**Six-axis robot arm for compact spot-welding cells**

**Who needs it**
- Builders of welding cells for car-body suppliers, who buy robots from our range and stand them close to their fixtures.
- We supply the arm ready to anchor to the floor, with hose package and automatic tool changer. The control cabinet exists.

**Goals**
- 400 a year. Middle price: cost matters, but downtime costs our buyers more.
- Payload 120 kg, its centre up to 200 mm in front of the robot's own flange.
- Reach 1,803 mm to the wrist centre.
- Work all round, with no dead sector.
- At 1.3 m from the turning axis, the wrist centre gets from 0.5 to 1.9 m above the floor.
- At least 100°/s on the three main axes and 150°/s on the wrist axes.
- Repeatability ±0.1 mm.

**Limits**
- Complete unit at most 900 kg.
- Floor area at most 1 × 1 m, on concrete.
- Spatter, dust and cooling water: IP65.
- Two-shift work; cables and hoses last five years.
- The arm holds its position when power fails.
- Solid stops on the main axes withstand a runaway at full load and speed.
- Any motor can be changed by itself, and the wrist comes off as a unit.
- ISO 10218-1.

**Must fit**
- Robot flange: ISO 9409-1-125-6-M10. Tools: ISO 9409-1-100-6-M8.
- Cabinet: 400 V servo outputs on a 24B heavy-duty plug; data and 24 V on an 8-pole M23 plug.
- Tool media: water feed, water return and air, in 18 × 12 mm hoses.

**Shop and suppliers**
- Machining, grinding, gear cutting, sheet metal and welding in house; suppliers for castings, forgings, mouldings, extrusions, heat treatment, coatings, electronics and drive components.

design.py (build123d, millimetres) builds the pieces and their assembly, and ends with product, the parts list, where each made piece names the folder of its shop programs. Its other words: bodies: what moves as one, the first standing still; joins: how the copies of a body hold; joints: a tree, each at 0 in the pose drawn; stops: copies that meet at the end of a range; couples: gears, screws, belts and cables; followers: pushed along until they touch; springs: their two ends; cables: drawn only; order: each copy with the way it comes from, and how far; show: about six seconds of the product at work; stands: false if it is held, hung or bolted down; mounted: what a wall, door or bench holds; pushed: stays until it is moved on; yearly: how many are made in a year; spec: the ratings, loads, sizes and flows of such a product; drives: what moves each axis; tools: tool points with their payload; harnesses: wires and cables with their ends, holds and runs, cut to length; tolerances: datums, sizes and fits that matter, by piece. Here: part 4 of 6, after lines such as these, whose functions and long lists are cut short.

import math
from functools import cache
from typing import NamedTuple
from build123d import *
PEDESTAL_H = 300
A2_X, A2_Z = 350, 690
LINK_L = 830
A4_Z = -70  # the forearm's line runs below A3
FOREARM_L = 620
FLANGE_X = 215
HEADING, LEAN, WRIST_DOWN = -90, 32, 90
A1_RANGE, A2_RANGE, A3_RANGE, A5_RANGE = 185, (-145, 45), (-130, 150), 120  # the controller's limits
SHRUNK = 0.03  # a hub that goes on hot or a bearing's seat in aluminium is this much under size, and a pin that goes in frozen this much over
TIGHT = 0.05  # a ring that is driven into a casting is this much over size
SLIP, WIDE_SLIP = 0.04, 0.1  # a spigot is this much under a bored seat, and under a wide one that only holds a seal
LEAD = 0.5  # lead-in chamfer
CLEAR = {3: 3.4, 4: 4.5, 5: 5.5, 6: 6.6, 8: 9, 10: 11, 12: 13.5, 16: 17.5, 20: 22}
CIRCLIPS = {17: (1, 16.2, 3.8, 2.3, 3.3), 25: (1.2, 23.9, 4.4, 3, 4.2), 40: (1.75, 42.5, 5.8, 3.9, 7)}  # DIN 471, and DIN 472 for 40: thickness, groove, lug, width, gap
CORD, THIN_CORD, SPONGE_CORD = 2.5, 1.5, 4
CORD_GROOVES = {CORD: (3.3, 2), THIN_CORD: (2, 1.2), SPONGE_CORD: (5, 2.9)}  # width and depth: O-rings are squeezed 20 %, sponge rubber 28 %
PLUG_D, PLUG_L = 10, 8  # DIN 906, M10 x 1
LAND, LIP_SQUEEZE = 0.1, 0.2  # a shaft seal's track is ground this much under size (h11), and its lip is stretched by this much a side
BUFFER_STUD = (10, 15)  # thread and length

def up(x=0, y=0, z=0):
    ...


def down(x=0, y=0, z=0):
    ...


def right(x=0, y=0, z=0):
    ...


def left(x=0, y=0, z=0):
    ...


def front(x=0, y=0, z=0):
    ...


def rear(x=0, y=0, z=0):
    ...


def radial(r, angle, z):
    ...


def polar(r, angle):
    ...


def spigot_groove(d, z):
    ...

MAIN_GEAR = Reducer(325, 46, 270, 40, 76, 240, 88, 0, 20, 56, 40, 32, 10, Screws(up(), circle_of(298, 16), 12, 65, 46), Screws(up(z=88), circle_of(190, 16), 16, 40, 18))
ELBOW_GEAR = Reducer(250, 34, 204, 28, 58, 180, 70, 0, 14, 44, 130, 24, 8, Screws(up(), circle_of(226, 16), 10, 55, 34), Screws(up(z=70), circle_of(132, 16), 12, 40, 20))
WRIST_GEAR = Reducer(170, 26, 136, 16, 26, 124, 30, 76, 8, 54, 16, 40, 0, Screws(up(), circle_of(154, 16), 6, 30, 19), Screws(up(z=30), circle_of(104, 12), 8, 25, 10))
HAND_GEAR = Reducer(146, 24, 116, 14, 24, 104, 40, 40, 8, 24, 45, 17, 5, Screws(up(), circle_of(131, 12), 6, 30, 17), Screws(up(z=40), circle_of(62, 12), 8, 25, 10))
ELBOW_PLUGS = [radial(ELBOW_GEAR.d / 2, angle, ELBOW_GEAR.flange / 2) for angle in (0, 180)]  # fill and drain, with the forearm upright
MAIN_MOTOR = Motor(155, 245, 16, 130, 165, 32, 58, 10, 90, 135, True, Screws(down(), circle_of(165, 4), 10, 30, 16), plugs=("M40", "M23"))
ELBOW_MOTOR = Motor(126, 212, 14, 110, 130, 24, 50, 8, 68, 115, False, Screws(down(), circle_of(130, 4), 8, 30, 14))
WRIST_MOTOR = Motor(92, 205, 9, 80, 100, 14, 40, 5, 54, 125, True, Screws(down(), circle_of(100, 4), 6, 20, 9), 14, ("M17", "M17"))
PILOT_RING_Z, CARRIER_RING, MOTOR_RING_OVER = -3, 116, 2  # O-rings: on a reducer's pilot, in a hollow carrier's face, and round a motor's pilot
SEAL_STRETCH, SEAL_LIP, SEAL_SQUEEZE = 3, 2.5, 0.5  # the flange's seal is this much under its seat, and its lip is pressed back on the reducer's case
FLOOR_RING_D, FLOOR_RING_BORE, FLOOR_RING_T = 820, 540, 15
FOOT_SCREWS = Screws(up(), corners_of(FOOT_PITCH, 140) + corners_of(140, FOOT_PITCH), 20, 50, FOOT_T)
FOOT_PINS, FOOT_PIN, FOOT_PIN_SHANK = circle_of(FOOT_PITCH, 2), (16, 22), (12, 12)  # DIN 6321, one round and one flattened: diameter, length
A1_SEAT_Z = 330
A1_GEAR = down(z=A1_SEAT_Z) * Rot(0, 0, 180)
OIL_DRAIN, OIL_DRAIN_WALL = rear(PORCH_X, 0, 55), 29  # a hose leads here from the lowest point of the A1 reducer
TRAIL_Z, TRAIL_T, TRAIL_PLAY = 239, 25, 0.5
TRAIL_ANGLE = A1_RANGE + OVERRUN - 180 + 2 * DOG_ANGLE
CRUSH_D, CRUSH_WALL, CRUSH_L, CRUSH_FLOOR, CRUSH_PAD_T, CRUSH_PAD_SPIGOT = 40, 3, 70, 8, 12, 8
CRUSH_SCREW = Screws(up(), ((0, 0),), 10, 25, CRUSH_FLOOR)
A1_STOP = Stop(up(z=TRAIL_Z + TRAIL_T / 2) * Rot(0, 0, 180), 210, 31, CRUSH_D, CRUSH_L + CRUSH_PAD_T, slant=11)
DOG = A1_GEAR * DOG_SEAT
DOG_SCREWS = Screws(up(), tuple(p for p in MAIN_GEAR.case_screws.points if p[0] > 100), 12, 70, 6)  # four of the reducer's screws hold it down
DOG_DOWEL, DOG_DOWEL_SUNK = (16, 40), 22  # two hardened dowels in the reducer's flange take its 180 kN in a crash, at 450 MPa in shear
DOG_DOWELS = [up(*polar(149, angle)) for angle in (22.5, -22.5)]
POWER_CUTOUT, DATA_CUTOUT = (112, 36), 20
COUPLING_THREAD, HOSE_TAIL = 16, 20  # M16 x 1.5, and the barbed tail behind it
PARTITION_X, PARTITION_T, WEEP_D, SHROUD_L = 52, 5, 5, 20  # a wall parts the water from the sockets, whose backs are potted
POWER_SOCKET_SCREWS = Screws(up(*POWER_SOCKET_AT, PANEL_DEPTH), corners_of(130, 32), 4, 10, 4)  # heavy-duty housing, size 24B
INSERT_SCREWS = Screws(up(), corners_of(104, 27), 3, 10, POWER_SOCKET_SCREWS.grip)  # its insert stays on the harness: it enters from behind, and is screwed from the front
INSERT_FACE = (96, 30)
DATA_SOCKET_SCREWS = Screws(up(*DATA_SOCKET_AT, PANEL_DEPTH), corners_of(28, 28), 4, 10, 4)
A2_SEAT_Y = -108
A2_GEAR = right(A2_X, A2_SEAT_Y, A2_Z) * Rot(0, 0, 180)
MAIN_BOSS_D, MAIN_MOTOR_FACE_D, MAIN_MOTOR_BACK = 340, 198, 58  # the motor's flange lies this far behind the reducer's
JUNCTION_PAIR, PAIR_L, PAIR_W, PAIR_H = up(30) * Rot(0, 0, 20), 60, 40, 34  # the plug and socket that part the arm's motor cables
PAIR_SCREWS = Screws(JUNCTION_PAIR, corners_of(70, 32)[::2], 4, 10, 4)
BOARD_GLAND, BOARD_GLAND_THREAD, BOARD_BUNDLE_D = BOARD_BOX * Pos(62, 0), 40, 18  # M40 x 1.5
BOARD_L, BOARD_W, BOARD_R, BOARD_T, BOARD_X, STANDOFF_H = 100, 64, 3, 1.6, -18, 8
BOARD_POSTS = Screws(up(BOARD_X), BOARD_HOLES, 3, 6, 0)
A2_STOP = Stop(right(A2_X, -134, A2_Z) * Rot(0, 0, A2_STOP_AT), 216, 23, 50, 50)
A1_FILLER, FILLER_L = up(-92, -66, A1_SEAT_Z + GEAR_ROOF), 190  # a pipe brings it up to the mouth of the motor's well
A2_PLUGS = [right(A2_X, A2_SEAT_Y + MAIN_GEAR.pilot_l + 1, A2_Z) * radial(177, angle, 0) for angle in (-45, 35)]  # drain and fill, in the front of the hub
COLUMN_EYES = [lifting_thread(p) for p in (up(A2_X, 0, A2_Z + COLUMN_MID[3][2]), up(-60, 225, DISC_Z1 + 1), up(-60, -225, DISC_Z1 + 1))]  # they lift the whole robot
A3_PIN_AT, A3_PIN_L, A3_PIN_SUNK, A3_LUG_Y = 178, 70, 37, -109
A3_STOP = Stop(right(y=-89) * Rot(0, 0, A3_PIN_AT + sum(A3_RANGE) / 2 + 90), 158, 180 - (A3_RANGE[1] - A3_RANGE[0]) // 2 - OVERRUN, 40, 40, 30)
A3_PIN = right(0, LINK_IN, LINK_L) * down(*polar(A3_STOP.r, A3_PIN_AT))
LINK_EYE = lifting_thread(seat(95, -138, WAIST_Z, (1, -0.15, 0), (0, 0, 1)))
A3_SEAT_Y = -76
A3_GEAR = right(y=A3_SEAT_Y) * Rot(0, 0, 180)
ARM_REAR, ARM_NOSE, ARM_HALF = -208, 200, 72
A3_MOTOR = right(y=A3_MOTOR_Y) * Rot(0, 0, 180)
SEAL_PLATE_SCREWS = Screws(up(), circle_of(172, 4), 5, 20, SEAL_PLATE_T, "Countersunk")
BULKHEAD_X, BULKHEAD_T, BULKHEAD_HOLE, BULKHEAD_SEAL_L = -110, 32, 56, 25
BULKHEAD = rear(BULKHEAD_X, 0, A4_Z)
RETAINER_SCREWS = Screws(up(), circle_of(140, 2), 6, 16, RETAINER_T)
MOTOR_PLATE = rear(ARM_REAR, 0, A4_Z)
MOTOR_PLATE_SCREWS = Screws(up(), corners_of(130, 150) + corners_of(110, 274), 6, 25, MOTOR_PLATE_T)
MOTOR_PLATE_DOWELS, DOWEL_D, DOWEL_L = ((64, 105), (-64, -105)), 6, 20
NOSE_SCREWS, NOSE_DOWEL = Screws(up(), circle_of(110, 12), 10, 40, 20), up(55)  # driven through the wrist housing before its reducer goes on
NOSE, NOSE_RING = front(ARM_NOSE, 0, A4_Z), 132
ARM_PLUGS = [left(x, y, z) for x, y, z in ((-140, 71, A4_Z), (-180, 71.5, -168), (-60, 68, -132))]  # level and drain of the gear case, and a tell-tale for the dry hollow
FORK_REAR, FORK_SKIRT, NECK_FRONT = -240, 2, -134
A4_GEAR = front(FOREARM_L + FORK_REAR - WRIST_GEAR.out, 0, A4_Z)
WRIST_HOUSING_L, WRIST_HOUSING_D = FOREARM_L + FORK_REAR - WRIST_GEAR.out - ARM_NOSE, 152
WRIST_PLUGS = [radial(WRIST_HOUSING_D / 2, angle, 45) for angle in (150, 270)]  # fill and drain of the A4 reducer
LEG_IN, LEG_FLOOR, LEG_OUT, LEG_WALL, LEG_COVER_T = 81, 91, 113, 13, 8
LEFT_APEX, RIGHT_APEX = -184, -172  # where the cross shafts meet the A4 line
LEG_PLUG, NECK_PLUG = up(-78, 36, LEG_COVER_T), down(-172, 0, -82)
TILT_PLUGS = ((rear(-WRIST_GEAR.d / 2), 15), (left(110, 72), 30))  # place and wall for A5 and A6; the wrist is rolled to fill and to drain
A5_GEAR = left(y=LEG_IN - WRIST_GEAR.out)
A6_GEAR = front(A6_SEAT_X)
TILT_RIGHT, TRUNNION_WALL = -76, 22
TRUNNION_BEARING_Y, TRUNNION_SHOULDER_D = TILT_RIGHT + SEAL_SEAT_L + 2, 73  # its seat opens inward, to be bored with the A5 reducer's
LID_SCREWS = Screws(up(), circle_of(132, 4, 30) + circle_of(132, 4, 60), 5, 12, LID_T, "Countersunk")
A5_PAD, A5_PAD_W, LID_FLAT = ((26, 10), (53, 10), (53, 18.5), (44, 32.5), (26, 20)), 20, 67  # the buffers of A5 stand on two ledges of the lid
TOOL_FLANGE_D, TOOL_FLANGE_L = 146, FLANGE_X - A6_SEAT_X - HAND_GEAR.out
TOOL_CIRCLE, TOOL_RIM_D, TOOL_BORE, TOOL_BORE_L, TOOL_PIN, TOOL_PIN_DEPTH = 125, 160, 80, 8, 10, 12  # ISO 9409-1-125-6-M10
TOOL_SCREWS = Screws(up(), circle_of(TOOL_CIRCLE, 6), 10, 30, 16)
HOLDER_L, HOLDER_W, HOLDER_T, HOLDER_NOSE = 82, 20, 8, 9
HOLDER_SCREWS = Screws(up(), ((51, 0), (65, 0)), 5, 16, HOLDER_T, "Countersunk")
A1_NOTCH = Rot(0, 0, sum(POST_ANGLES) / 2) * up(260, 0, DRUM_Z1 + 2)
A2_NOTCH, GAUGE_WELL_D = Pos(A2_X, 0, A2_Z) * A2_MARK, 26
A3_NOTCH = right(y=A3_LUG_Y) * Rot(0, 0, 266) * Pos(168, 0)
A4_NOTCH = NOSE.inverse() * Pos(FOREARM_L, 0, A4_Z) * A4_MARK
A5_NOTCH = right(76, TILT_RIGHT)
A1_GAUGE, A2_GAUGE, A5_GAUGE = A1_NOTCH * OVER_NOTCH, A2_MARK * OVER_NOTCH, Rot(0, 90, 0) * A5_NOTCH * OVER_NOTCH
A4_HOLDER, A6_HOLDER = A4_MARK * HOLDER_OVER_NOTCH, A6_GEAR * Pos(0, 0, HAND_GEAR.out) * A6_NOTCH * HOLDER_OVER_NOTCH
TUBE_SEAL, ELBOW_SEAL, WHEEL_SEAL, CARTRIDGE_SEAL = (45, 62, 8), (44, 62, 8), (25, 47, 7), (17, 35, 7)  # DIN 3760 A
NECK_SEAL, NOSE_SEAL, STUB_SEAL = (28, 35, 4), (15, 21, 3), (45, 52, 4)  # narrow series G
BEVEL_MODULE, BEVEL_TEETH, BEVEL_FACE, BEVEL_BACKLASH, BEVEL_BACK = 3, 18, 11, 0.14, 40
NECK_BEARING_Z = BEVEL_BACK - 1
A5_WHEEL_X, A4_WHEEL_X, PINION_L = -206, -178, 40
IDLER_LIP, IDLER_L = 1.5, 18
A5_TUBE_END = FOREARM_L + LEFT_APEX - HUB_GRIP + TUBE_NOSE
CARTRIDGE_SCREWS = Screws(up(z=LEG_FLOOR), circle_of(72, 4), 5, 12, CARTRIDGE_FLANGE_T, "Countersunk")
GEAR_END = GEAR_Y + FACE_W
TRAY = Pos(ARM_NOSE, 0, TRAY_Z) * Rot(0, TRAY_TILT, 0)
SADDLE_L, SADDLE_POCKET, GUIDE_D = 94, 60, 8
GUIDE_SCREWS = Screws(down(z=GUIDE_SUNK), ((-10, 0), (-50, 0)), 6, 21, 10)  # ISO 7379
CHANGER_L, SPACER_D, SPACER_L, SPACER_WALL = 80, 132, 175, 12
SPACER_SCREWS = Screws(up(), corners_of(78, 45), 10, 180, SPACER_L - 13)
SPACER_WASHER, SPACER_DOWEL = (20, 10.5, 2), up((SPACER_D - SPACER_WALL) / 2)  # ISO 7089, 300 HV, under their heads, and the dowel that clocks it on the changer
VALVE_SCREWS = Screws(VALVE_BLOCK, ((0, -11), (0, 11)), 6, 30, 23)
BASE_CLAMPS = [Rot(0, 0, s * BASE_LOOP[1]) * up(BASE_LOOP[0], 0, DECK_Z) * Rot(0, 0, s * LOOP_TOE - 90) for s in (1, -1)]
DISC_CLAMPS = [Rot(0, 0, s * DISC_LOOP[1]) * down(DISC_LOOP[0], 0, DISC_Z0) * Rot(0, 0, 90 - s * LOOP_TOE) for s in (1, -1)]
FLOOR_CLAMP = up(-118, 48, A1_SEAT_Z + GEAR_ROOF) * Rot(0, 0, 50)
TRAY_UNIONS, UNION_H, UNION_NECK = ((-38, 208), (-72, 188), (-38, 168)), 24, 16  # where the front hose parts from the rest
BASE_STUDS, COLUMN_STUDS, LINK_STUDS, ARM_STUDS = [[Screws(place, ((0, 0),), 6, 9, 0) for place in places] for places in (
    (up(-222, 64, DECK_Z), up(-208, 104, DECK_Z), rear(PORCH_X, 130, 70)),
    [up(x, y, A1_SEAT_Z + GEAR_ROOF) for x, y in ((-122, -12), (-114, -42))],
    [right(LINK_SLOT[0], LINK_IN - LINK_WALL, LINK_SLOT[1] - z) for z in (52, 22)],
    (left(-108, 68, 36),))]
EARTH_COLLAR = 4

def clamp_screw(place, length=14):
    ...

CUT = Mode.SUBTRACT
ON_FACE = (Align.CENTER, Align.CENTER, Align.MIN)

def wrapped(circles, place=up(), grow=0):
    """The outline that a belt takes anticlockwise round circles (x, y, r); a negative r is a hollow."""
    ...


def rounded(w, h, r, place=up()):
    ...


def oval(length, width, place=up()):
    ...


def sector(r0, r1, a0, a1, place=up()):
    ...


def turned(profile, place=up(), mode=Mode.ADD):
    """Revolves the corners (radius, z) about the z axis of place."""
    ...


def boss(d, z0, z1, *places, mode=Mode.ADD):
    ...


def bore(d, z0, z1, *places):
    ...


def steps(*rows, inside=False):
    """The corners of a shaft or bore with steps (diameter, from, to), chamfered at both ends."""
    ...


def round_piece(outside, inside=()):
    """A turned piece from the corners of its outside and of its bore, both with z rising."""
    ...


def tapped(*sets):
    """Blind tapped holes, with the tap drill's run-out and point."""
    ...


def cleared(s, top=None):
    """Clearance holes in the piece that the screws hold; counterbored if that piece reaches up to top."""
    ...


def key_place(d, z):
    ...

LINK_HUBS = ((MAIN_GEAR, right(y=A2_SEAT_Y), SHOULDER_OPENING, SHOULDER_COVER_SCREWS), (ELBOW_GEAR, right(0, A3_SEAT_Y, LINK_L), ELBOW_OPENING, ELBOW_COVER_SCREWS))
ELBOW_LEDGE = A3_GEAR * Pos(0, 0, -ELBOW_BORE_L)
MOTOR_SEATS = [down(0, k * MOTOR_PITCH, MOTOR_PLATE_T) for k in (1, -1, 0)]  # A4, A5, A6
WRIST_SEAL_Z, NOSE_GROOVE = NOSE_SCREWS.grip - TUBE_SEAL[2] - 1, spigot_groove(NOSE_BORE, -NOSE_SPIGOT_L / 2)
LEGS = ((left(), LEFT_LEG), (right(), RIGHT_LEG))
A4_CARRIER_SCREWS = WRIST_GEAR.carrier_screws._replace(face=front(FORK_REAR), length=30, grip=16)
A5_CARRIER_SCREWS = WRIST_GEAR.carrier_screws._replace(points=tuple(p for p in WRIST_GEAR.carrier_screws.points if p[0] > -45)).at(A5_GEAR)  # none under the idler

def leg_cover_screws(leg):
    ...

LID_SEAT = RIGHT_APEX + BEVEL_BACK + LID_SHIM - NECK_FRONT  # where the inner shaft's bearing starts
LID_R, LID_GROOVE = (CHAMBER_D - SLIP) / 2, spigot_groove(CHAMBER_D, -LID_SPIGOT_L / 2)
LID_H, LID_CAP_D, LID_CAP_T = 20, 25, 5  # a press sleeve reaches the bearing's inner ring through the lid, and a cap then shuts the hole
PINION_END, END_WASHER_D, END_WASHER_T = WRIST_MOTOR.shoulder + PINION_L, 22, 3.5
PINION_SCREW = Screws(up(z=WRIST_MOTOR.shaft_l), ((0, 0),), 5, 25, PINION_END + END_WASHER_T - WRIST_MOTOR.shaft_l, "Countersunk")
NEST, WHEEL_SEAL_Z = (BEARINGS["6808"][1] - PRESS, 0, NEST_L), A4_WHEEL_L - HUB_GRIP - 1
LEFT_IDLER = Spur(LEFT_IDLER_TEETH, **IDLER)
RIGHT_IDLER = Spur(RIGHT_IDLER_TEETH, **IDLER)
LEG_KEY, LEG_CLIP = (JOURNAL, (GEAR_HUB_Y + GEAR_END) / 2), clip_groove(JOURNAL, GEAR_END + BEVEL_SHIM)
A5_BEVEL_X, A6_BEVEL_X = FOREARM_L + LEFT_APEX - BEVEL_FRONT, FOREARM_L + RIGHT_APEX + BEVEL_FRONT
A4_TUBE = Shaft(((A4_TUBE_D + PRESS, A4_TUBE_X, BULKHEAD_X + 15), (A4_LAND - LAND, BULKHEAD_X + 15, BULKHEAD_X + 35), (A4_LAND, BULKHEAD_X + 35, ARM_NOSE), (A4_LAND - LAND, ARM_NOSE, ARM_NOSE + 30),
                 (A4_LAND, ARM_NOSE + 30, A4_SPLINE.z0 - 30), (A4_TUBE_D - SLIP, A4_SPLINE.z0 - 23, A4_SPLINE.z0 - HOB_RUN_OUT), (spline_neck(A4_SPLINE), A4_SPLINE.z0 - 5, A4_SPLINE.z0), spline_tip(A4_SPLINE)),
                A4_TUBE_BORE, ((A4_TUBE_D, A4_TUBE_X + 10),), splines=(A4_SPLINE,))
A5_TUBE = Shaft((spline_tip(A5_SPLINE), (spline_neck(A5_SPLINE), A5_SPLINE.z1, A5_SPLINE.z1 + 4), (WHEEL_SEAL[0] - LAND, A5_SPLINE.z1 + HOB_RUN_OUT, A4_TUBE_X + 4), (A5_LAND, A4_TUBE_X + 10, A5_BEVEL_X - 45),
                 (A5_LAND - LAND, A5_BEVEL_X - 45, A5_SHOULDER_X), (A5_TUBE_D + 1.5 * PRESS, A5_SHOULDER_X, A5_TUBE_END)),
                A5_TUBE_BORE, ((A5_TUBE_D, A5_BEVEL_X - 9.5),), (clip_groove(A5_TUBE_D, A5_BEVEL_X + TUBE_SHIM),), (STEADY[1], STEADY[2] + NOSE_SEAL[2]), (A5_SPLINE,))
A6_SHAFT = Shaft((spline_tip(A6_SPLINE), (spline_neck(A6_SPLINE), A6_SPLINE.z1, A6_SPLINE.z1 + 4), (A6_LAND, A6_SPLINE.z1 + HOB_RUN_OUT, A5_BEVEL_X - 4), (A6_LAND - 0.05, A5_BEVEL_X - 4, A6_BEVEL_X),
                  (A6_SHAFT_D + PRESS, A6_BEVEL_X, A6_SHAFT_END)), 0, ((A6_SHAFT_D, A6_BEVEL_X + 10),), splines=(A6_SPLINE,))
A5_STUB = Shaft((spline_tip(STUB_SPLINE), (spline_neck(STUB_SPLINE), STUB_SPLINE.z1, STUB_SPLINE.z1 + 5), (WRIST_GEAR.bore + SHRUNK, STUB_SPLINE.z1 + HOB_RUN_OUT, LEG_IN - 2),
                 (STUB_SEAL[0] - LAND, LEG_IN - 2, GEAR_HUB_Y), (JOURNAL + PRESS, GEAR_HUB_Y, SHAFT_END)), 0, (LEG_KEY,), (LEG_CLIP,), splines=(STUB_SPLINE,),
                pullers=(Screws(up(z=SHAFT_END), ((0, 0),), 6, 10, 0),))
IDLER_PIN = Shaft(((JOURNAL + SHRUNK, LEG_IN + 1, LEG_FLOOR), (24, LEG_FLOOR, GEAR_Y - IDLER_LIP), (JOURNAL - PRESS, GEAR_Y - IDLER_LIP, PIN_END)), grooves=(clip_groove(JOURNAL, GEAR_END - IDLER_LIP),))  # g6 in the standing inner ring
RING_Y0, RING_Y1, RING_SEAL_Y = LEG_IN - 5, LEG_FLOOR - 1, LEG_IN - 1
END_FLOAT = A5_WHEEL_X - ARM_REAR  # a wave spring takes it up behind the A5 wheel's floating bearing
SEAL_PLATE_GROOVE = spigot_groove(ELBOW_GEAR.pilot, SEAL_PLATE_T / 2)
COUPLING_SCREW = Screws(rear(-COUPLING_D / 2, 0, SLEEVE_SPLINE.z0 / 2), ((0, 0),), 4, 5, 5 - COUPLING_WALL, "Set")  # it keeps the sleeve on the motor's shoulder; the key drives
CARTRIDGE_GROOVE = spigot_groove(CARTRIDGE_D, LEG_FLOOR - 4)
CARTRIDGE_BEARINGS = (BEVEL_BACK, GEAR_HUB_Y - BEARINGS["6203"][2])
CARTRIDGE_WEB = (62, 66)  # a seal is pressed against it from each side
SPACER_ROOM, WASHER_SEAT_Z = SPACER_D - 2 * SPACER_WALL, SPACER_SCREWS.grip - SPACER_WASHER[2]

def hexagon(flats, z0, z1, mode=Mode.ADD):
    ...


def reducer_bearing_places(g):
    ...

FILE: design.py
def stop_buffer(size):
    m, length = BUFFER_STUD
    with BuildPart() as buffer:
        round_piece([(m / 2, -length), (m / 2, 0), (size / 2, 0), (size / 2, 3), (size / 2 - 1, 3), (size / 2 - 1, size, 3)])
    return buffer.part


def sleeve_buffer():
    r = CRUSH_D / 2 - CRUSH_WALL + LIP_SQUEEZE
    with BuildPart() as buffer:
        round_piece([(r - 1, -CRUSH_PAD_SPIGOT), (r, 1 - CRUSH_PAD_SPIGOT), (r, 0), (CRUSH_D / 2, 0), (CRUSH_D / 2, CRUSH_PAD_T, 3)])
    return buffer.part


def gauge_cartridge(g):
    """Its spring holds the feeler clear of the notch until the dial gauge presses it."""
    with BuildPart() as gauge:
        hexagon(g.flats, 0, g.m / 2)
        round_piece([(0.1, -g.tip), (1, 0.9 - g.tip), (1, -g.length), (g.m / 2, -g.length), (g.m / 2, 0), (g.flats / 2 - 1, 0), (g.flats / 2 - 1, 1.4 * g.m, 1)])
    return gauge.part


def locating_pin(flattened):
    (d, length), (shank, sunk) = FOOT_PIN, FOOT_PIN_SHANK
    r, grip = (d - SLIP / 2) / 2, (shank + SHRUNK) / 2
    with BuildPart() as pin:
        round_piece([(grip - LEAD, -sunk), (grip, LEAD - sunk), (grip, 0), (r, 0), (r, length - 4), (r - 1, length)])
        if flattened:
            with Locations((0, d - 2), (0, 2 - d)):
                Box(d, d, length, align=ON_FACE, mode=CUT)
    return pin.part


def blanking_plug():
    with BuildPart() as plug:
        round_piece(steps((LINK_EYE.m, -12, 0)))
        hexagon(6, -4, 0, CUT)
    return plug.part


def filler_pipe():
    with BuildPart() as pipe:
        round_piece([(PLUG_D / 2, -PLUG_L), (PLUG_D / 2, 0), (6, 0), (6, FILLER_L)])
        hexagon(14, FILLER_L - 12, FILLER_L)
        bore(7, -PLUG_L, FILLER_L - 3)
    return pipe.part


def drain_fitting():
    with BuildPart() as fitting:
        hexagon(14, 0, 6)
        round_piece([(PLUG_D / 2, -PLUG_L), (PLUG_D / 2, 0), (6.8, 0), (6.8, HOSE_TAIL)])
        bore(7, -PLUG_L, HOSE_TAIL)
    return fitting.part


def wave_spring():
    t, wave = 0.4, (END_FLOAT - 0.4) / 2
    rims = [Edge.make_spline([(*polar(r, a), wave + wave * math.cos(math.radians(3 * a))) for a in range(0, 360, 10)], periodic=True) for r in (20.2, 22.7)]
    with BuildPart() as spring:
        extrude(Face.make_surface_from_curves(*rims), t, (0, 0, 1))
    return spring.part


def oil_plug():
    with BuildPart() as plug:
        round_piece(steps((PLUG_D, -PLUG_L, 0)))
        hexagon(5, -4, 0, CUT)
    return plug.part


def o_ring(ring_bore):
    with BuildPart() as seal:
        Torus((ring_bore + CORD) / 2, CORD / 2)
    return seal.part


def cord_seal(circles, cord):
    """A round seal as it lies in a cover's groove."""
    with BuildPart() as seal:
        line = wrapped(circles, up(z=CORD_GROOVES[cord][1] - cord / 2)).face().outer_wire()
        with BuildSketch(Plane(line @ 0, z_dir=line % 0)):
            Circle(cord / 2)
        sweep(path=line)
    return seal.part


def shaft_seal(d, od, w):
    """The air side lies at z = 0."""
    r, h = d / 2, (od + TIGHT - d) / 2
    case = [(0.9, 0), (1, 0.1), (1, 0.9), (0.9, 1), (0.7, 1), (0.7, 0.3)]
    lip = [(0.3, 0.3), (0.25, 0.4), (0.4, 0.6), (0.35, 0.95), (0.2, 0.95), (-LIP_SQUEEZE / w, 0.7), (0.2, 0.3), (0.2, 0)]
    with BuildPart() as seal:
        turned([(r + a * h, b * w) for a, b in case] + [(r + a * w, b * w) for a, b in lip])
    return seal.part


def sealing_cap():
    """The air side lies at z = 0."""
    with BuildPart() as cap:
        round_piece(steps((LID_CAP_D + TIGHT, -LID_CAP_T, 0)))
        bore(LID_CAP_D - 4, -LID_CAP_T, -1.5)
    return cap.part


def flange_seal():
    r, rim, lip_r = (HAND_GEAR.carrier - SEAL_STRETCH) / 2, TOOL_FLANGE_D / 2 - 2, HAND_GEAR.pilot / 2
    tip = HAND_GEAR.flange - SEAL_SQUEEZE
    with BuildPart() as seal:
        turned([(r, tip + SEAL_LIP), (lip_r - 3, tip + SEAL_LIP), (lip_r, tip), (lip_r + 1, tip), (lip_r - 1, tip + SEAL_LIP), (rim, tip + SEAL_LIP), (rim, HAND_GEAR.out), (r, HAND_GEAR.out)])
    return seal.part


def circlip(d):
    t, floor, lug, width, gap = CIRCLIPS[d]
    r, side = floor / 2, 1 if floor < d else -1
    half, ear = math.degrees(gap / floor), math.degrees(lug / r)
    with BuildPart() as clip:
        extrude(sector(*sorted((r, r + side * width)), half, 360 - half), t, (0, 0, 1))
        for start in (half, -half - ear):
            extrude(sector(*sorted((r, r + side * lug)), start, start + ear), t, (0, 0, 1))
            bore(0.45 * lug, 0, t, up(*polar(r + side * 0.55 * lug, start + ear / 2)))
    return clip.part


def lock_nut():
    with BuildPart() as nut:
        hexagon(13, 0, 6.8)
        turned([(0, 6.8), (6.1, 6.8), (5.2, 9.2), (0, 9.2)])
        bore(8, 0, 9.2)
    return nut.part


def earth_stud():
    """The ring terminal lies between the collar and the nut."""
    s = BASE_STUDS[0]
    with BuildPart() as stud_part:
        round_piece(steps((s.m, -s.length, EARTH_COLLAR + 8)))
        hexagon(13, 0, EARTH_COLLAR)
        hexagon(10, EARTH_COLLAR + 1, EARTH_COLLAR + 6)
    return stud_part.part


def board_gland():
    r = BOARD_GLAND_THREAD / 2
    with BuildPart() as gland:
        hexagon(42, 0, 5)
        turned([(BOARD_BUNDLE_D / 2 + 4, -12), (r, -12), (r, 0), (BOARD_BUNDLE_D / 2, 0), (BOARD_BUNDLE_D / 2, -4)])
        turned([(0, 0), (BOARD_BUNDLE_D / 2, 0), (BOARD_BUNDLE_D / 2, 3), (BOARD_BUNDLE_D / 2 + 2, 5), (0, 5)], mode=CUT)
    return gland.part


def standoff():
    with BuildPart() as post:
        hexagon(5.5, 0, STANDOFF_H)
        boss(3, -BOARD_POSTS.length, 0)
        bore(3, 2, STANDOFF_H)
    return post.part


def power_socket():
    with BuildPart() as socket:
        extrude(rounded(140, 44, 4), 4)
        extrude(rounded(120, 43, 5), 28)
        boss(6, -27, 27, left(-36, 0, 18), left(36, 0, 18))
        extrude(rounded(112, 35, 3, up(z=INSERT_SCREWS.grip)), 30, mode=CUT)
        extrude(rounded(INSERT_FACE[0] + 1, INSERT_FACE[1] + 1, 2), INSERT_SCREWS.grip, mode=CUT)
        cleared(INSERT_SCREWS)
        cleared(POWER_SOCKET_SCREWS._replace(face=up()))
    return socket.part


def power_insert():
    with BuildPart() as insert:
        extrude(rounded(POWER_CUTOUT[0] - 1, POWER_CUTOUT[1] - 1, 6), -SHROUD_L)
        extrude(rounded(*INSERT_FACE, 2), 12)
        boss(3, 12, 24, *[up(15 * (k - 2.5) + x, y) for k in range(6) for x, row in ((-3, (-8, 0, 8)), (3, (-12, -4, 4, 12))) for y in row])
        tapped(INSERT_SCREWS)
    return insert.part


def data_socket():
    with BuildPart() as socket:
        extrude(rounded(37, 37, 4), 4)
        round_piece([(DATA_CUTOUT / 2 - 0.2, -SHROUD_L), (DATA_CUTOUT / 2 - 0.2, 0), (11.5, 0), (11.5, 26)])
        bore(19, 10, 26)
        cleared(DATA_SOCKET_SCREWS._replace(face=up()))
    return socket.part


def junction_half(socket):
    """Its cables leave toward -x."""
    with BuildPart() as half:
        extrude(rounded(PAIR_L, PAIR_W, 5), PAIR_H)
        boss(24, 0, 8, rear(-PAIR_L / 2, 0, PAIR_H / 2))
        if socket:
            extrude(rounded(PAIR_L + 20, PAIR_W, 5), PAIR_SCREWS.grip)
            cleared(PAIR_SCREWS._replace(face=up()))
    return half.part


def hose_tail(z):
    return [(6, z - HOSE_TAIL), (6.6, z - HOSE_TAIL + 5), (6, z - HOSE_TAIL + 5), (6, z), (COUPLING_THREAD / 2, z), (COUPLING_THREAD / 2, 0)]


def media_coupling():
    with BuildPart() as coupling:
        hexagon(22, 0, 8)
        round_piece([*hose_tail(-10), (10, 0), (10, 22), (7, 24), (7, 40)])
        bore(8, -10 - HOSE_TAIL, 40)
        with Locations((0, 0, -10 - HOSE_TAIL)):
            Box(9, 1.5, 6, align=ON_FACE)  # the valve's guide
    return coupling.part


def elbow_union():
    """Its upper leg points to -x."""
    with BuildPart() as union:
        hexagon(22, 0, 8)
        round_piece([*hose_tail(-UNION_NECK), (9, 0), (9, UNION_H + 9, 4)])
        boss(15, 0, 16, rear(z=UNION_H))
        bore(8, -UNION_NECK - HOSE_TAIL, UNION_H + 4)
        bore(7, 0, 16, rear(z=UNION_H))
    return union.part


def union_nut():
    with BuildPart() as nut:
        hexagon(22, 0, 6)
        bore(COUPLING_THREAD, 0, 6)
    return nut.part


def tool_changer():
    with BuildPart() as changer:
        r, pilot = TOOL_FLANGE_D / 2, SPACER_ROOM - SLIP
        round_piece([*steps((TOOL_BORE - SLIP, -6, 0))[:2], (TOOL_BORE / 2 - SLIP / 2, 0), (r, 0), (r, 40), (r - 1, 41), (r, 42), (r, CHANGER_L - 3), (r - 1, CHANGER_L),
                     (pilot / 2, CHANGER_L), *steps((pilot, CHANGER_L, CHANGER_L + 5))[2:]])
        for angle in (0, 180):
            extrude(rounded(44, 50, 6, radial(r - 4, angle, 44)), 22)
            boss(14, 22, 36, radial(r - 4, angle, 34))
        cleared(TOOL_SCREWS, CHANGER_L + 5)
        extrude(oval(TOOL_PIN + 2, TOOL_PIN + SLIP, up(TOOL_CIRCLE / 2)), 10, mode=CUT)
        tapped(SPACER_SCREWS.at(up(z=CHANGER_L)))
        bore(DOWEL_D, CHANGER_L - DOWEL_L / 2, CHANGER_L, SPACER_DOWEL)
        bore(CLEAR[SPACER_SCREWS.m], 0, 5, *SPACER_SCREWS.places(CHANGER_L))
    return changer.part


def valve_block():
    with BuildPart() as block:
        extrude(rounded(96, 44, 5), 32)
        boss(16, -60, 60, front(z=16))
        cleared(VALVE_SCREWS._replace(face=up()), 32)
    return block.part


def guide_screw():
    s = GUIDE_SCREWS
    with BuildPart() as part:
        round_piece(steps((s.m, s.grip - s.length, 0), (GUIDE_D, 0, s.grip), (13, s.grip, s.grip + 5.5)))
        hexagon(4, s.grip + 2.2, s.grip + 5.5, CUT)
    return part.part


BASE = Pos(0, 0, PEDESTAL_H) * Rot(0, 0, HEADING)
LINK = BASE * Pos(A2_X, 0, A2_Z) * Rot(0, -LEAN, 0)
ARM = LINK * Pos(0, 0, LINK_L) * Rot(0, LEAN, 0)
FORK = ARM * Pos(FOREARM_L, 0, A4_Z)
TILT = FORK * Rot(0, WRIST_DOWN, 0)
FLANGE = TILT * front(FLANGE_X)
SHAFTS = ARM * front(0, 0, A4_Z)
BOX = ARM * TRAY


def point(place, x=0, y=0, z=0):
    return [round(v, 3) for v in (place * Pos(x, y, z)).position]


def way(place, x=0, y=0, z=1):
    return [round(v, 6) for v in ((place * Pos(x, y, z)).position - place.position).normalized()]


# ---------------------------------------------------------------- Every copy: its place, its body and its step of assembly
PLACES, BODIES, JOINS, JOINTS, COUPLES = {}, {"base": []}, [], [], []
ORDER = []
BENCHES = [ORDER]


def copy(piece, body, place):
    PLACES.setdefault(piece, []).append(place)
    name = f"{piece}-{len(PLACES[piece])}"
    BODIES.setdefault(body, []).append(name)
    return name


def step(names, place, travel):
    """The copies come in along the z axis of place, from that far away."""
    BENCHES[-1].append({"put": list(names), "from": way(place, z=math.copysign(1, travel)), "travel": abs(travel)} if BENCHES[-1] else {"put": list(names)})


def led(place, *moves):
    """The last step's copies take these straight moves, counted from their place outward."""
    BENCHES[-1][-1] = {"put": BENCHES[-1][-1]["put"], "path": [point(Pos(-place.position) * place, *move) for move in moves]}


def fit(piece, body, place, travel=60, pressed=None):
    name = copy(piece, body, place)
    step([name], place, travel)
    if pressed:
        JOINS.append([name, pressed, "press"])
    return name


def screwed(s, body, frame, sunk=10, wet=False):
    """Cap screws are of class 10.9 and keep their preload by their stretch; the others have a locking patch. Wet: the hole opens into oil."""
    name = f"{s.kind} screw M{s.m}x{s.length}" + (" with sealing thread lock" if wet else " with nylon patch" * (s.kind != "Cap"))
    step([copy(name, body, frame * p) for p in s.places(s.grip)], frame * s.face, s.length + sunk + 2)


def clamp(piece, body, place, **screw_sizes):
    name = fit(piece, body, place, 30)
    screwed(clamp_screw(up(), **screw_sizes), body, place, 18)
    return name


def spigot_ring(groove, body, place, travel):
    fit(f"O-ring {groove.floor}", body, place * Pos(0, 0, (groove.z0 + groove.z1) / 2), travel)


def face_ring(ring_bore, body, place, travel=20):
    fit(f"O-ring {ring_bore}", body, place * Pos(0, 0, CORD / 2 - CORD_GROOVES[CORD][1]), travel)


def clipped(groove, body, place, carrier):
    JOINS.append([fit(f"Circlip {groove.d}", body, place * Pos(0, 0, groove.z0) * Rot(0, 0, 180), 25), carrier, "snap"])


def plugged(body, frame, *places):
    for place in places:
        fit("Oil plug", body, frame * place, 20)


def sealed(size, body, place, travel, housing):
    """A shaft seal, with its air side at place."""
    fit("Shaft seal {}x{}x{}".format(*size), body, place, travel, housing)


def buffered(stop, body, frame):
    return [fit("Stop buffer" if stop.buffer == 40 else "Large stop buffer", body, frame * place, 20) for place in stop.seats()]


def earthed(studs, body, frame, travel):
    for s in studs:
        fit("Earth stud", body, frame * s.face, travel)


def gauge_on_holder(body, place):
    fit("Gauge holder", body, place, 20)
    screwed(HOLDER_SCREWS, body, place)
    fit("Wrist gauge cartridge", body, place * Pos(0, 0, HOLDER_T), 20)


def aside():
    """What follows is built on a bench, until bring() fetches it."""
    BENCHES.append([])


def bring(name, place, travel):
    group = {"group": name, "steps": BENCHES.pop()}
    BENCHES[-1].append(group)
    step([f"@{name}"], place, travel)


def covered(piece, body, place, travel):
    """A cover goes on with its seal in its groove."""
    aside()
    name = fit(piece, body, place)
    fit(f"{piece} seal", body, place, -20)
    bring(f"{name} with seal", place, travel)


def hinge(name, on, moves, place, limits=None):
    JOINTS.append({"name": name, "type": "hinge", "on": on, "moves": moves, "at": point(place), "axis": way(place), **({"range": limits} if limits else {})})


def geared(body, on, place, drive, ratio, between, **more):
    """A shaft that turns in the body on, and follows drive."""
    hinge(body, on, body, place)
    COUPLES.append({"follows": body, "drive": drive, "ratio": ratio, "between": between, **more})


def reducer(name, g, place, case, carrier, shaft, turn=0, screws=None):
    parts = [copy(f"{name} case", case, place), copy(f"{name} carrier", carrier, place), copy(f"{name} input", shaft, place * Rot(0, 0, turn)), copy(f"{name} seal", case, place),
             *[copy(f"{name} bearing", case, place * Pos(0, 0, z)) for z in reducer_bearing_places(g)]]
    aside()
    step(parts, place, 0)
    spigot_ring(spigot_groove(g.pilot, PILOT_RING_Z), case, place, -g.input_from - 10)
    if g is WRIST_GEAR:
        face_ring(CARRIER_RING, carrier, place * Pos(0, 0, g.out))
    bring(f"reducer of the {shaft}", place, g.input_from + 40)
    screwed(screws or g.case_screws, case, place)
    return [parts[2], parts[1]]


def motor(name, m, place, body, shaft, travel=80, hub=None):
    """hub: the piece that is slid over the key of its shaft and screwed fast beforehand, and its place there."""
    parts = [copy(f"{name} stator", body, place), copy(f"{name} rotor", shaft, place), copy(f"{name} brake", body, place), copy(f"{name} resolver", body, place)]
    aside()
    step(parts, place, 0)
    face_ring(m.pilot + MOTOR_RING_OVER, body, place, m.shaft_l + 10)
    if hub:
        piece, on_shaft = hub
        fit(piece, shaft, place * on_shaft)
        led(place, (0, 0, m.shaft_l))
        if piece == "Motor pinion":
            fit("Shaft end washer", shaft, place * Pos(0, 0, PINION_END), 20)
            screwed(PINION_SCREW, shaft, place)
        else:
            screwed(COUPLING_SCREW, shaft, place * on_shaft, 0)
    bring(f"motor of the {shaft}", place, -travel)
    screwed(m.screws, body, place, wet=True)
    return parts[:2]


def bearing(size, place, travel, outer, inner, housing=None, shaft=None):
    """A ball bearing between two bodies, pressed into the housing or onto the shaft that is named."""
    rings = [copy(f"Bearing {size} outer ring", outer, place), copy(f"Bearing {size} inner ring", inner, place)]
    step(rings, place, travel)
    JOINS.extend([a, b, "press"] for a, b in zip(rings, (housing, shaft)) if b)
    return rings


def keyed_shaft(piece, keys, body, place):
    name = fit(piece, body, place)
    for key in keys:
        fit("Parallel key", body, place * key_place(*key), 10, name)
    return name


def cartridge(place, body, shaft_body, turn=up(), wet=False):
    """A bevel shaft in its two bearings, built on a bench and screwed in over its shim."""
    aside()
    shaft = fit("Bevel shaft", shaft_body, place * turn)
    bearing("6203", place * Pos(0, 0, CARTRIDGE_BEARINGS[0]), 80, body, shaft_body, shaft=shaft)
    aside()
    sleeve = fit("Bearing cartridge", body, place)
    for air_side in (down(z=CARTRIDGE_WEB[0]), up(z=CARTRIDGE_WEB[1])):
        sealed(CARTRIDGE_SEAL, body, place * air_side, 40, sleeve)
    fit("Cartridge shim", body, place * Pos(0, 0, LEG_FLOOR), -60)
    spigot_ring(CARTRIDGE_GROOVE, body, place, -60)
    bring(f"{shaft_body} sleeve", place, 80)
    bearing("6203", place * Pos(0, 0, CARTRIDGE_BEARINGS[1]), 50, body, shaft_body, shaft=shaft)
    fit("Parallel key", shaft_body, place * turn * key_place(*LEG_KEY), 5, shaft)
    led(place * turn, (5, 0, 0), (0, 0, 30))
    bring(f"{shaft_body} cartridge", place, 130)
    screwed(CARTRIDGE_SCREWS, body, place, wet=wet)
    return shaft


def leg_gear(place, body, shaft):
    gear = fit("Leg gear", body, place * down(z=GEAR_END), -40, shaft)
    fit("Bevel shim", body, place * Pos(0, 0, GEAR_END), 20)
    clipped(LEG_CLIP, body, place, shaft)
    return gear


def idler(piece, spur, place, body):
    pin = fit("Idler pin", "fork", place, 50, FORK_COPY)
    aside()
    face = place * down(z=GEAR_END)
    gear = fit(piece, body, face * Rot(0, 0, 180 / spur.teeth))
    bearing("6203", face * Pos(0, 0, IDLER_LIP), 30, body, "fork", gear)
    clipped(spur.grooves[0], body, face, gear)
    bring(body, place, 40)
    clipped(IDLER_PIN.grooves[0], "fork", place, pin)
    return gear


hinge("A1", "base", "column", BASE * up(z=A1_SEAT_Z), [-A1_RANGE, A1_RANGE])
hinge("A2", "column", "link arm", LINK * left(y=A2_SEAT_Y), [limit + 90 + LEAN for limit in A2_RANGE])
hinge("A3", "link arm", "forearm", ARM * left(y=A3_SEAT_Y), [limit - 90 - LEAN for limit in A3_RANGE])
hinge("A4", "forearm", "fork", ARM * A4_GEAR, [-350, 350])
hinge("A5", "fork", "tilting body", FORK * left(), [-A5_RANGE - WRIST_DOWN, A5_RANGE - WRIST_DOWN])
hinge("A6", "tilting body", "flange", TILT * A6_GEAR, [-350, 350])
hinge("trailing stop", "base", "trailing ring", BASE * up(z=TRAIL_Z), [-TRAIL_ANGLE, TRAIL_ANGLE])
JOINTS[-1]["lifts_off"] = True  # its weight keeps it on the tower's ledge; under load the dog's foot holds it down
MAIN_RATIO, ELBOW_RATIO, WRIST_RATIO, HAND_RATIO = 219, 201, 89, 115

# Pedestal: MAG fillet welds all round
fit("Floor ring", "base", Rot(0, 0, HEADING))
fit("Pedestal shell", "base", Pos(0, 0, FLOOR_RING_T) * Rot(0, 0, HEADING))
fit("Top ring", "base", BASE)
JOINS += [["Pedestal shell-1", "Floor ring-1", "weld"], ["Top ring-1", "Pedestal shell-1", "weld"]]
for pin_name, pin_at in zip(("Locating pin", "Flattened pin"), FOOT_PINS):
    fit(pin_name, "base", BASE * up(*pin_at), 30, "Top ring-1")

# A1: the column lies on its back while reducer and base go on
aside()
fit("Rotating column", "column", BASE)
A1_UNIT = reducer("Main reducer", MAIN_GEAR, BASE * A1_GEAR, "column", "base", "A1 rotor", screws=MAIN_GEAR.case_screws._replace(points=tuple(p for p in MAIN_GEAR.case_screws.points if p[0] > -100)))
for dowel_place in DOG_DOWELS:
    fit("Dowel 16x40", "column", BASE * DOG * dowel_place * Pos(0, 0, -DOG_DOWEL_SUNK), 40, "Main reducer case-1")
fit("Stop dog", "column", BASE * DOG)
screwed(DOG_SCREWS, "column", BASE * DOG)
LOOP_CLAMPS = ("Bundle clamp", "Conduit clamp")
DISC_HOLDS = [clamp(piece, "column", BASE * p) for piece, p in zip(LOOP_CLAMPS, DISC_CLAMPS)]
aside()
fit("Base", "base", BASE)
BASE_HOLDS = [clamp(piece, "base", BASE * p) for piece, p in zip(LOOP_CLAMPS, BASE_CLAMPS)]
earthed(BASE_STUDS, "base", BASE, 20)
fit("Notch pin", "base", BASE * A1_NOTCH, 20, "Base-1")
A1_BUFFERS = []
for sleeve_place in A1_STOP.seats():
    crush_sleeve = fit("Crush sleeve", "base", BASE * sleeve_place, 20)
    screwed(CRUSH_SCREW, "base", BASE * sleeve_place, CRUSH_L)
    A1_BUFFERS.append(fit("Sleeve buffer", "base", BASE * sleeve_place * Pos(0, 0, CRUSH_L), 20, crush_sleeve))
fit("Trailing ring", "trailing ring", BASE * up(z=TRAIL_Z) * Rot(0, 0, 180), 120)  # greased
bring("base frame", BASE, -150)
screwed(MAIN_GEAR.carrier_screws, "base", BASE * A1_GEAR)
for drain_place in (A1_GEAR * up(z=MAIN_GEAR.out), OIL_DRAIN * down(z=-OIL_DRAIN_WALL)):
    fit("Drain fitting", "base", BASE * drain_place, 20)
plugged("base", BASE, OIL_DRAIN)
bring("base with column", BASE, 100)
screwed(FOOT_SCREWS._replace(points=FOOT_SCREWS.points[1:3]), "base", BASE)
led(BASE, (0, 0, FOOT_SCREWS.length + 1), (-60, 0, 0))
screwed(FOOT_SCREWS._replace(points=FOOT_SCREWS.points[:1] + FOOT_SCREWS.points[3:]), "base", BASE, 40)
FLOOR_HOLD = fit("Branch clamp", "column", BASE * FLOOR_CLAMP)
led(BASE, (0, 0, 10), (100, -48, 0), (0, 0, 400))
screwed(clamp_screw(FLOOR_CLAMP), "column", BASE, 300, wet=True)
earthed(COLUMN_STUDS, "column", BASE, 400)
fit("Gauge cartridge", "column", BASE * A1_GAUGE, 40)
for eye in COLUMN_EYES:
    fit("Blanking plug", "column", BASE * eye.face, 20)
A1_MOTOR = motor("Main motor", MAIN_MOTOR, BASE * A1_GEAR * Pos(0, 0, -MAIN_MOTOR_BACK), "column", "A1 rotor", travel=450)
fit("Filler pipe", "column", BASE * A1_FILLER, 300)
geared("A1 rotor", "column", BASE * A1_GEAR, "A1", MAIN_RATIO, A1_UNIT, unit=True)

# A2
A2_UNIT = reducer("Main reducer", MAIN_GEAR, BASE * A2_GEAR, "column", "link arm", "A2 rotor")
PLACES["Main reducer carrier"][-1] = LINK * LINK_HUBS[0][1]
A2_MOTOR = motor("Main motor", MAIN_MOTOR, BASE * A2_GEAR * Pos(0, 0, -MAIN_MOTOR_BACK), "column", "A2 rotor", travel=320)
geared("A2 rotor", "column", BASE * A2_GEAR, "A2", -MAIN_RATIO, A2_UNIT, unit=True)
plugged("column", BASE, *A2_PLUGS)
buffered(A2_STOP, "column", BASE)

fit("Notch pin", "column", BASE * A2_NOTCH, 20, "Rotating column-1")
fit("Link arm", "link arm", LINK)
ORDER[-1].update({"from": way(LINK, 0, -1, 0), "travel": 150})
screwed(MAIN_GEAR.carrier_screws, "link arm", LINK * LINK_HUBS[0][1])
earthed(LINK_STUDS, "link arm", LINK, 130)
fit("Stop pin", "link arm", LINK * A3_PIN * Pos(0, 0, -A3_PIN_SUNK), pressed="Link arm-1")
fit("Blanking plug", "link arm", LINK * LINK_EYE.face, 20)

# A3
aside()
ARM_COPY = fit("Forearm housing", "forearm", ARM)
fit("Notch pin", "forearm", ARM * A3_NOTCH, 20, ARM_COPY)
buffered(A3_STOP, "forearm", ARM)
ELBOW_FLOOR = ARM * ELBOW_LEDGE
aside()
sealed(ELBOW_SEAL, "forearm", ELBOW_FLOOR * Pos(0, 0, 2), 20, fit("Seal plate", "forearm", ELBOW_FLOOR))
spigot_ring(SEAL_PLATE_GROOVE, "forearm", ELBOW_FLOOR, 20)
bring("seal plate", ELBOW_FLOOR, 90)
screwed(SEAL_PLATE_SCREWS, "forearm", ELBOW_FLOOR, 60, wet=True)
A3_UNIT = reducer("Elbow reducer", ELBOW_GEAR, ARM * A3_GEAR, "forearm", "link arm", "A3 rotor")
PLACES["Elbow reducer carrier"][-1] = LINK * LINK_HUBS[1][1]
A3_DRIVE = motor("Elbow motor", ELBOW_MOTOR, ARM * A3_MOTOR, "forearm", "A3 rotor")
bring("forearm", ARM * left(), 100)
screwed(ELBOW_GEAR.carrier_screws, "link arm", LINK * LINK_HUBS[1][1])
for hub_gear, hub_place, _, _ in LINK_HUBS:
    fit("Oil plug", "link arm", LINK * hub_place * Pos(0, 0, hub_gear.out), 110)
plugged("forearm", ARM, *ARM_PLUGS, *[A3_GEAR * place for place in ELBOW_PLUGS])
earthed(ARM_STUDS, "forearm", ARM, 20)
geared("A3 rotor", "forearm", ARM * A3_GEAR, "A3", -ELBOW_RATIO, A3_UNIT, unit=True)

# A4 tube with the wheels of A4 and A5, from behind. Sealant fills the A4 wheel's keyway.
sealed(TUBE_SEAL, "forearm", ARM * BULKHEAD * Pos(0, 0, -BULKHEAD_SEAL_L), 140, ARM_COPY)
aside()
OUTER_TUBE = fit("A4 tube", "A4 tube", SHAFTS)
bearing("6008", SHAFTS * Pos(0, 0, BULKHEAD_X), -50, "forearm", "A4 tube", ARM_COPY, OUTER_TUBE)
fit("Bearing retainer", "forearm", ARM * BULKHEAD, 30)
fit("Parallel key", "A4 tube", SHAFTS * key_place(*A4_TUBE.keys[0]), pressed=OUTER_TUBE)
led(SHAFTS, (4, 0, 0), (0, 0, -30))
fit("A4 wheel", "A4 tube", SHAFTS * Pos(0, 0, A4_WHEEL_X), -40, OUTER_TUBE)
sealed(WHEEL_SEAL, "A4 tube", SHAFTS * down(z=A4_WHEEL_X + WHEEL_SEAL_Z), 60, "A4 wheel-1")
aside()
fit("A5 wheel", "A5 tube", SHAFTS * Pos(0, 0, A5_WHEEL_X))
bearing("6808", SHAFTS * Pos(0, 0, A4_WHEEL_X), 70, "A4 tube", "A5 tube", "A4 wheel-1", "A5 wheel-1")
bearing("6808", SHAFTS * Pos(0, 0, A5_WHEEL_X), -20, "A5 tube", "forearm", "A5 wheel-1")
bring("A5 wheel with bearings", SHAFTS, -70)
bring("outer tube", SHAFTS, -620)
screwed(RETAINER_SCREWS, "forearm", ARM * BULKHEAD, 100)

# The wrist housing, the A4 reducer and the fork
fit("Dowel 6x20", "forearm", ARM * NOSE * NOSE_DOWEL * Pos(0, 0, -DOWEL_L / 2), 30, ARM_COPY)
aside()
HOUSING_COPY = fit("Wrist housing", "forearm", ARM * NOSE)
face_ring(NOSE_RING, "forearm", ARM * NOSE * down())
spigot_ring(NOSE_GROOVE, "forearm", ARM * NOSE, -20)
sealed(TUBE_SEAL, "forearm", ARM * NOSE * Pos(0, 0, WRIST_SEAL_Z), WRIST_HOUSING_L, HOUSING_COPY)
fit("Notch pin", "forearm", ARM * NOSE * A4_NOTCH, 20, HOUSING_COPY)
plugged("forearm", ARM * NOSE, *WRIST_PLUGS)
bring("wrist housing", SHAFTS, 200)
screwed(NOSE_SCREWS, "forearm", ARM * NOSE, WRIST_HOUSING_L)
A4_UNIT = reducer("Wrist reducer", WRIST_GEAR, ARM * A4_GEAR, "forearm", "fork", "A4 tube")
FORK_COPY = copy("Wrist fork", "fork", FORK)
step([FORK_COPY], SHAFTS, 40)
screwed(A4_CARRIER_SCREWS, "fork", FORK)

# The neck of the fork: two mitre pairs behind a lid. Each drive goes in by itself, and is turned by its gear until its spline enters.
sealed(NECK_SEAL, "fork", FORK * rear(FORK_REAR + NECK_SEAL[2]), -130, FORK_COPY)
sealed(NECK_SEAL, "fork", FORK * front(FORK_REAR + NECK_SEAL[2]), 130, FORK_COPY)
aside()
MIDDLE_TUBE = fit("A5 tube", "A5 tube", SHAFTS)
fit("Steady bush", "A5 tube", SHAFTS * Pos(0, 0, A5_TUBE_END - A5_TUBE.seat[1]), 30, MIDDLE_TUBE)
sealed(NOSE_SEAL, "A5 tube", SHAFTS * Pos(0, 0, A5_TUBE_END - NOSE_SEAL[2]), 20, MIDDLE_TUBE)
bearing("16005", FORK * rear(LEFT_APEX - NECK_BEARING_Z), -60, "fork", "A5 tube", FORK_COPY, MIDDLE_TUBE)
fit("Tube shim", "A5 tube", FORK * front(LEFT_APEX - NECK_BEARING_Z), 50)
fit("Parallel key", "A5 tube", SHAFTS * key_place(*A5_TUBE.keys[0]), 10, MIDDLE_TUBE)
fit("A5 bevel gear", "A5 tube", FORK * rear(LEFT_APEX) * Rot(0, 0, 180), -60, MIDDLE_TUBE)
fit("Tube shim", "A5 tube", SHAFTS * Pos(0, 0, A5_BEVEL_X), 30)
clipped(A5_TUBE.grooves[0], "A5 tube", SHAFTS, MIDDLE_TUBE)
bring("middle tube", SHAFTS, 700)
aside()
INNER_SHAFT = keyed_shaft("A6 shaft", A6_SHAFT.keys, "A6 shaft", SHAFTS)
fit("A6 bevel gear", "A6 shaft", FORK * front(RIGHT_APEX), 50, INNER_SHAFT)
fit("Shim ring", "A6 shaft", FORK * front(RIGHT_APEX + BEVEL_BACK), 30)
# On the bench the bearing is pressed into the lid by its outer ring, and then, through the lid's hole, onto the shaft by its inner ring.
aside()
LID_COPY = fit("Neck lid", "fork", FORK * front(NECK_FRONT))
bearing("6201", FORK * front(NECK_FRONT + LID_SEAT), -30, "fork", "A6 shaft", LID_COPY, INNER_SHAFT)
spigot_ring(LID_GROOVE, "fork", FORK * front(NECK_FRONT), -20)
for lid_half in (FORK * front(NECK_FRONT), FORK * front(NECK_FRONT) * Rot(0, 0, 180)):
    JOINS.append([fit("Wrist buffer", "fork", lid_half * front(-A5_PAD_W / 2)), LID_COPY, "glue"])
bring("neck lid", SHAFTS, 40)
fit("Sealing cap", "fork", FORK * front(NECK_FRONT + LID_H), 20, LID_COPY)
bring("inner shaft with lid", SHAFTS, 700)
screwed(LID_SCREWS, "fork", FORK * front(NECK_FRONT))
IN_GAP = Rot(0, 0, 180 / BEVEL_TEETH)
LEFT_CROSS, RIGHT_CROSS = FORK * left(LEFT_APEX) * IN_GAP, FORK * right(RIGHT_APEX) * IN_GAP
A5_CROSS = cartridge(FORK * left(LEFT_APEX), "fork", "A5 cross shaft", IN_GAP)
A6_CROSS = cartridge(FORK * right(RIGHT_APEX), "fork", "A6 cross shaft", IN_GAP)

# A5 and A6: the tilting body with its two reducers slides in between the legs
aside()
TILT_COPY = fit("Tilting body", "tilting body", TILT)
bearing("6812", TILT * left(y=TRUNNION_BEARING_Y), 150, "tilting body", "fork", TILT_COPY)  # its inner ring floats on the trunnion
A6_INPUT = cartridge(TILT * front(), "tilting body", "A6 input")
A6_UNIT = reducer("Hand reducer", HAND_GEAR, TILT * A6_GEAR, "tilting body", "flange", "A6 input")
A5_UNIT = reducer("Wrist reducer", WRIST_GEAR, TILT * A5_GEAR, "tilting body", "fork", "A5 input", -WRIST_DOWN)
fit("Trunnion seal", "tilting body", TILT * left(y=TILT_RIGHT), -30, TILT_COPY)
plugged("tilting body", TILT, *[place for place, _ in TILT_PLUGS])
fit("Notch pin", "tilting body", TILT * A5_NOTCH, 20, TILT_COPY)
bring("tilting unit", SHAFTS, 250)
aside()
RING_COPY = fit("Centring ring", "fork", FORK * left(), pressed=FORK_COPY)
for air_side in (right, left):
    sealed(STUB_SEAL, "fork", FORK * air_side(y=RING_SEAL_Y + STUB_SEAL[2]), 20, RING_COPY)
bring("centring ring", FORK * left(), 50)
screwed(A5_CARRIER_SCREWS, "fork", FORK)
A6_AXLE = cartridge(FORK * right(), "fork", "A6 axle", wet=True)
aside()
STUB = keyed_shaft("A5 stub shaft", A5_STUB.keys, "A5 input", FORK * left())
JOINS.append([STUB, A5_UNIT[0], "press"])
bring("stub shaft", FORK * left(), 70)
LEFT_GEARS = leg_gear(FORK * left(), "A5 input", STUB), idler("Left idler", LEFT_IDLER, FORK * left(LEFT_APEX / 2), "A5 idler"), leg_gear(LEFT_CROSS, "A5 cross shaft", A5_CROSS)
RIGHT_GEARS = leg_gear(FORK * right(), "A6 axle", A6_AXLE), idler("Right idler", RIGHT_IDLER, FORK * right(RIGHT_APEX / 2), "A6 idler"), leg_gear(RIGHT_CROSS, "A6 cross shaft", A6_CROSS)
for cover_name, (leg_side, leg_sizes) in zip(("Left cover", "Right cover"), LEGS):
    covered(cover_name, "fork", FORK * leg_side * Pos(0, 0, LEG_OUT), 30)
    screwed(leg_cover_screws(leg_sizes), "fork", FORK * leg_side * Pos(0, 0, LEG_OUT))
plugged("fork", FORK, NECK_PLUG, *[leg_side * Pos(0, 0, LEG_OUT) * LEG_PLUG for leg_side, _ in LEGS])
fit("Flange seal", "flange", TILT * A6_GEAR, 30, A6_UNIT[1])
fit("Tool flange", "flange", FLANGE * Pos(0, 0, -TOOL_FLANGE_L), 30)
screwed(HAND_GEAR.carrier_screws, "flange", TILT * A6_GEAR, TOOL_FLANGE_L)
gauge_on_holder("fork", FORK * A4_HOLDER)
fit("Gauge cartridge", "fork", FORK * A5_GAUGE, 40)
gauge_on_holder("tilting body", TILT * A6_HOLDER)

# The motor plate, then each wrist motor with its pinion or sleeve
for dowel_at in MOTOR_PLATE_DOWELS:
    fit("Dowel 6x20", "forearm", ARM * MOTOR_PLATE * Pos(*dowel_at, -DOWEL_L / 2), 30, ARM_COPY)
aside()
fit("Motor plate", "forearm", ARM * MOTOR_PLATE)
fit("Motor plate seal", "forearm", ARM * MOTOR_PLATE, -20)
fit("Thrust ring", "forearm", SHAFTS, 30, "Motor plate-1")
fit("Wave spring", "forearm", SHAFTS * Pos(0, 0, ARM_REAR), 20)
bring("motor plate", SHAFTS, -40)
screwed(MOTOR_PLATE_SCREWS, "forearm", ARM * MOTOR_PLATE)
A4_SEAT, A5_SEAT, A6_SEAT = [ARM * MOTOR_PLATE * p * Rot(0, 0, 180) for p in MOTOR_SEATS]
A4_MOTOR = motor("Wrist motor", WRIST_MOTOR, A4_SEAT, "forearm", "A4 rotor", hub=("Motor pinion", down(z=WRIST_MOTOR.shoulder + PINION_L)))
A5_MOTOR = motor("Wrist motor", WRIST_MOTOR, A5_SEAT, "forearm", "A5 rotor", hub=("Motor pinion", up(z=WRIST_MOTOR.shoulder)))
A6_MOTOR = motor("Wrist motor", WRIST_MOTOR, A6_SEAT, "forearm", "A6 shaft", hub=("Coupling sleeve", up(z=WRIST_MOTOR.shoulder)))
geared("A4 tube", "forearm", SHAFTS, "A4", -WRIST_RATIO, A4_UNIT, unit=True)
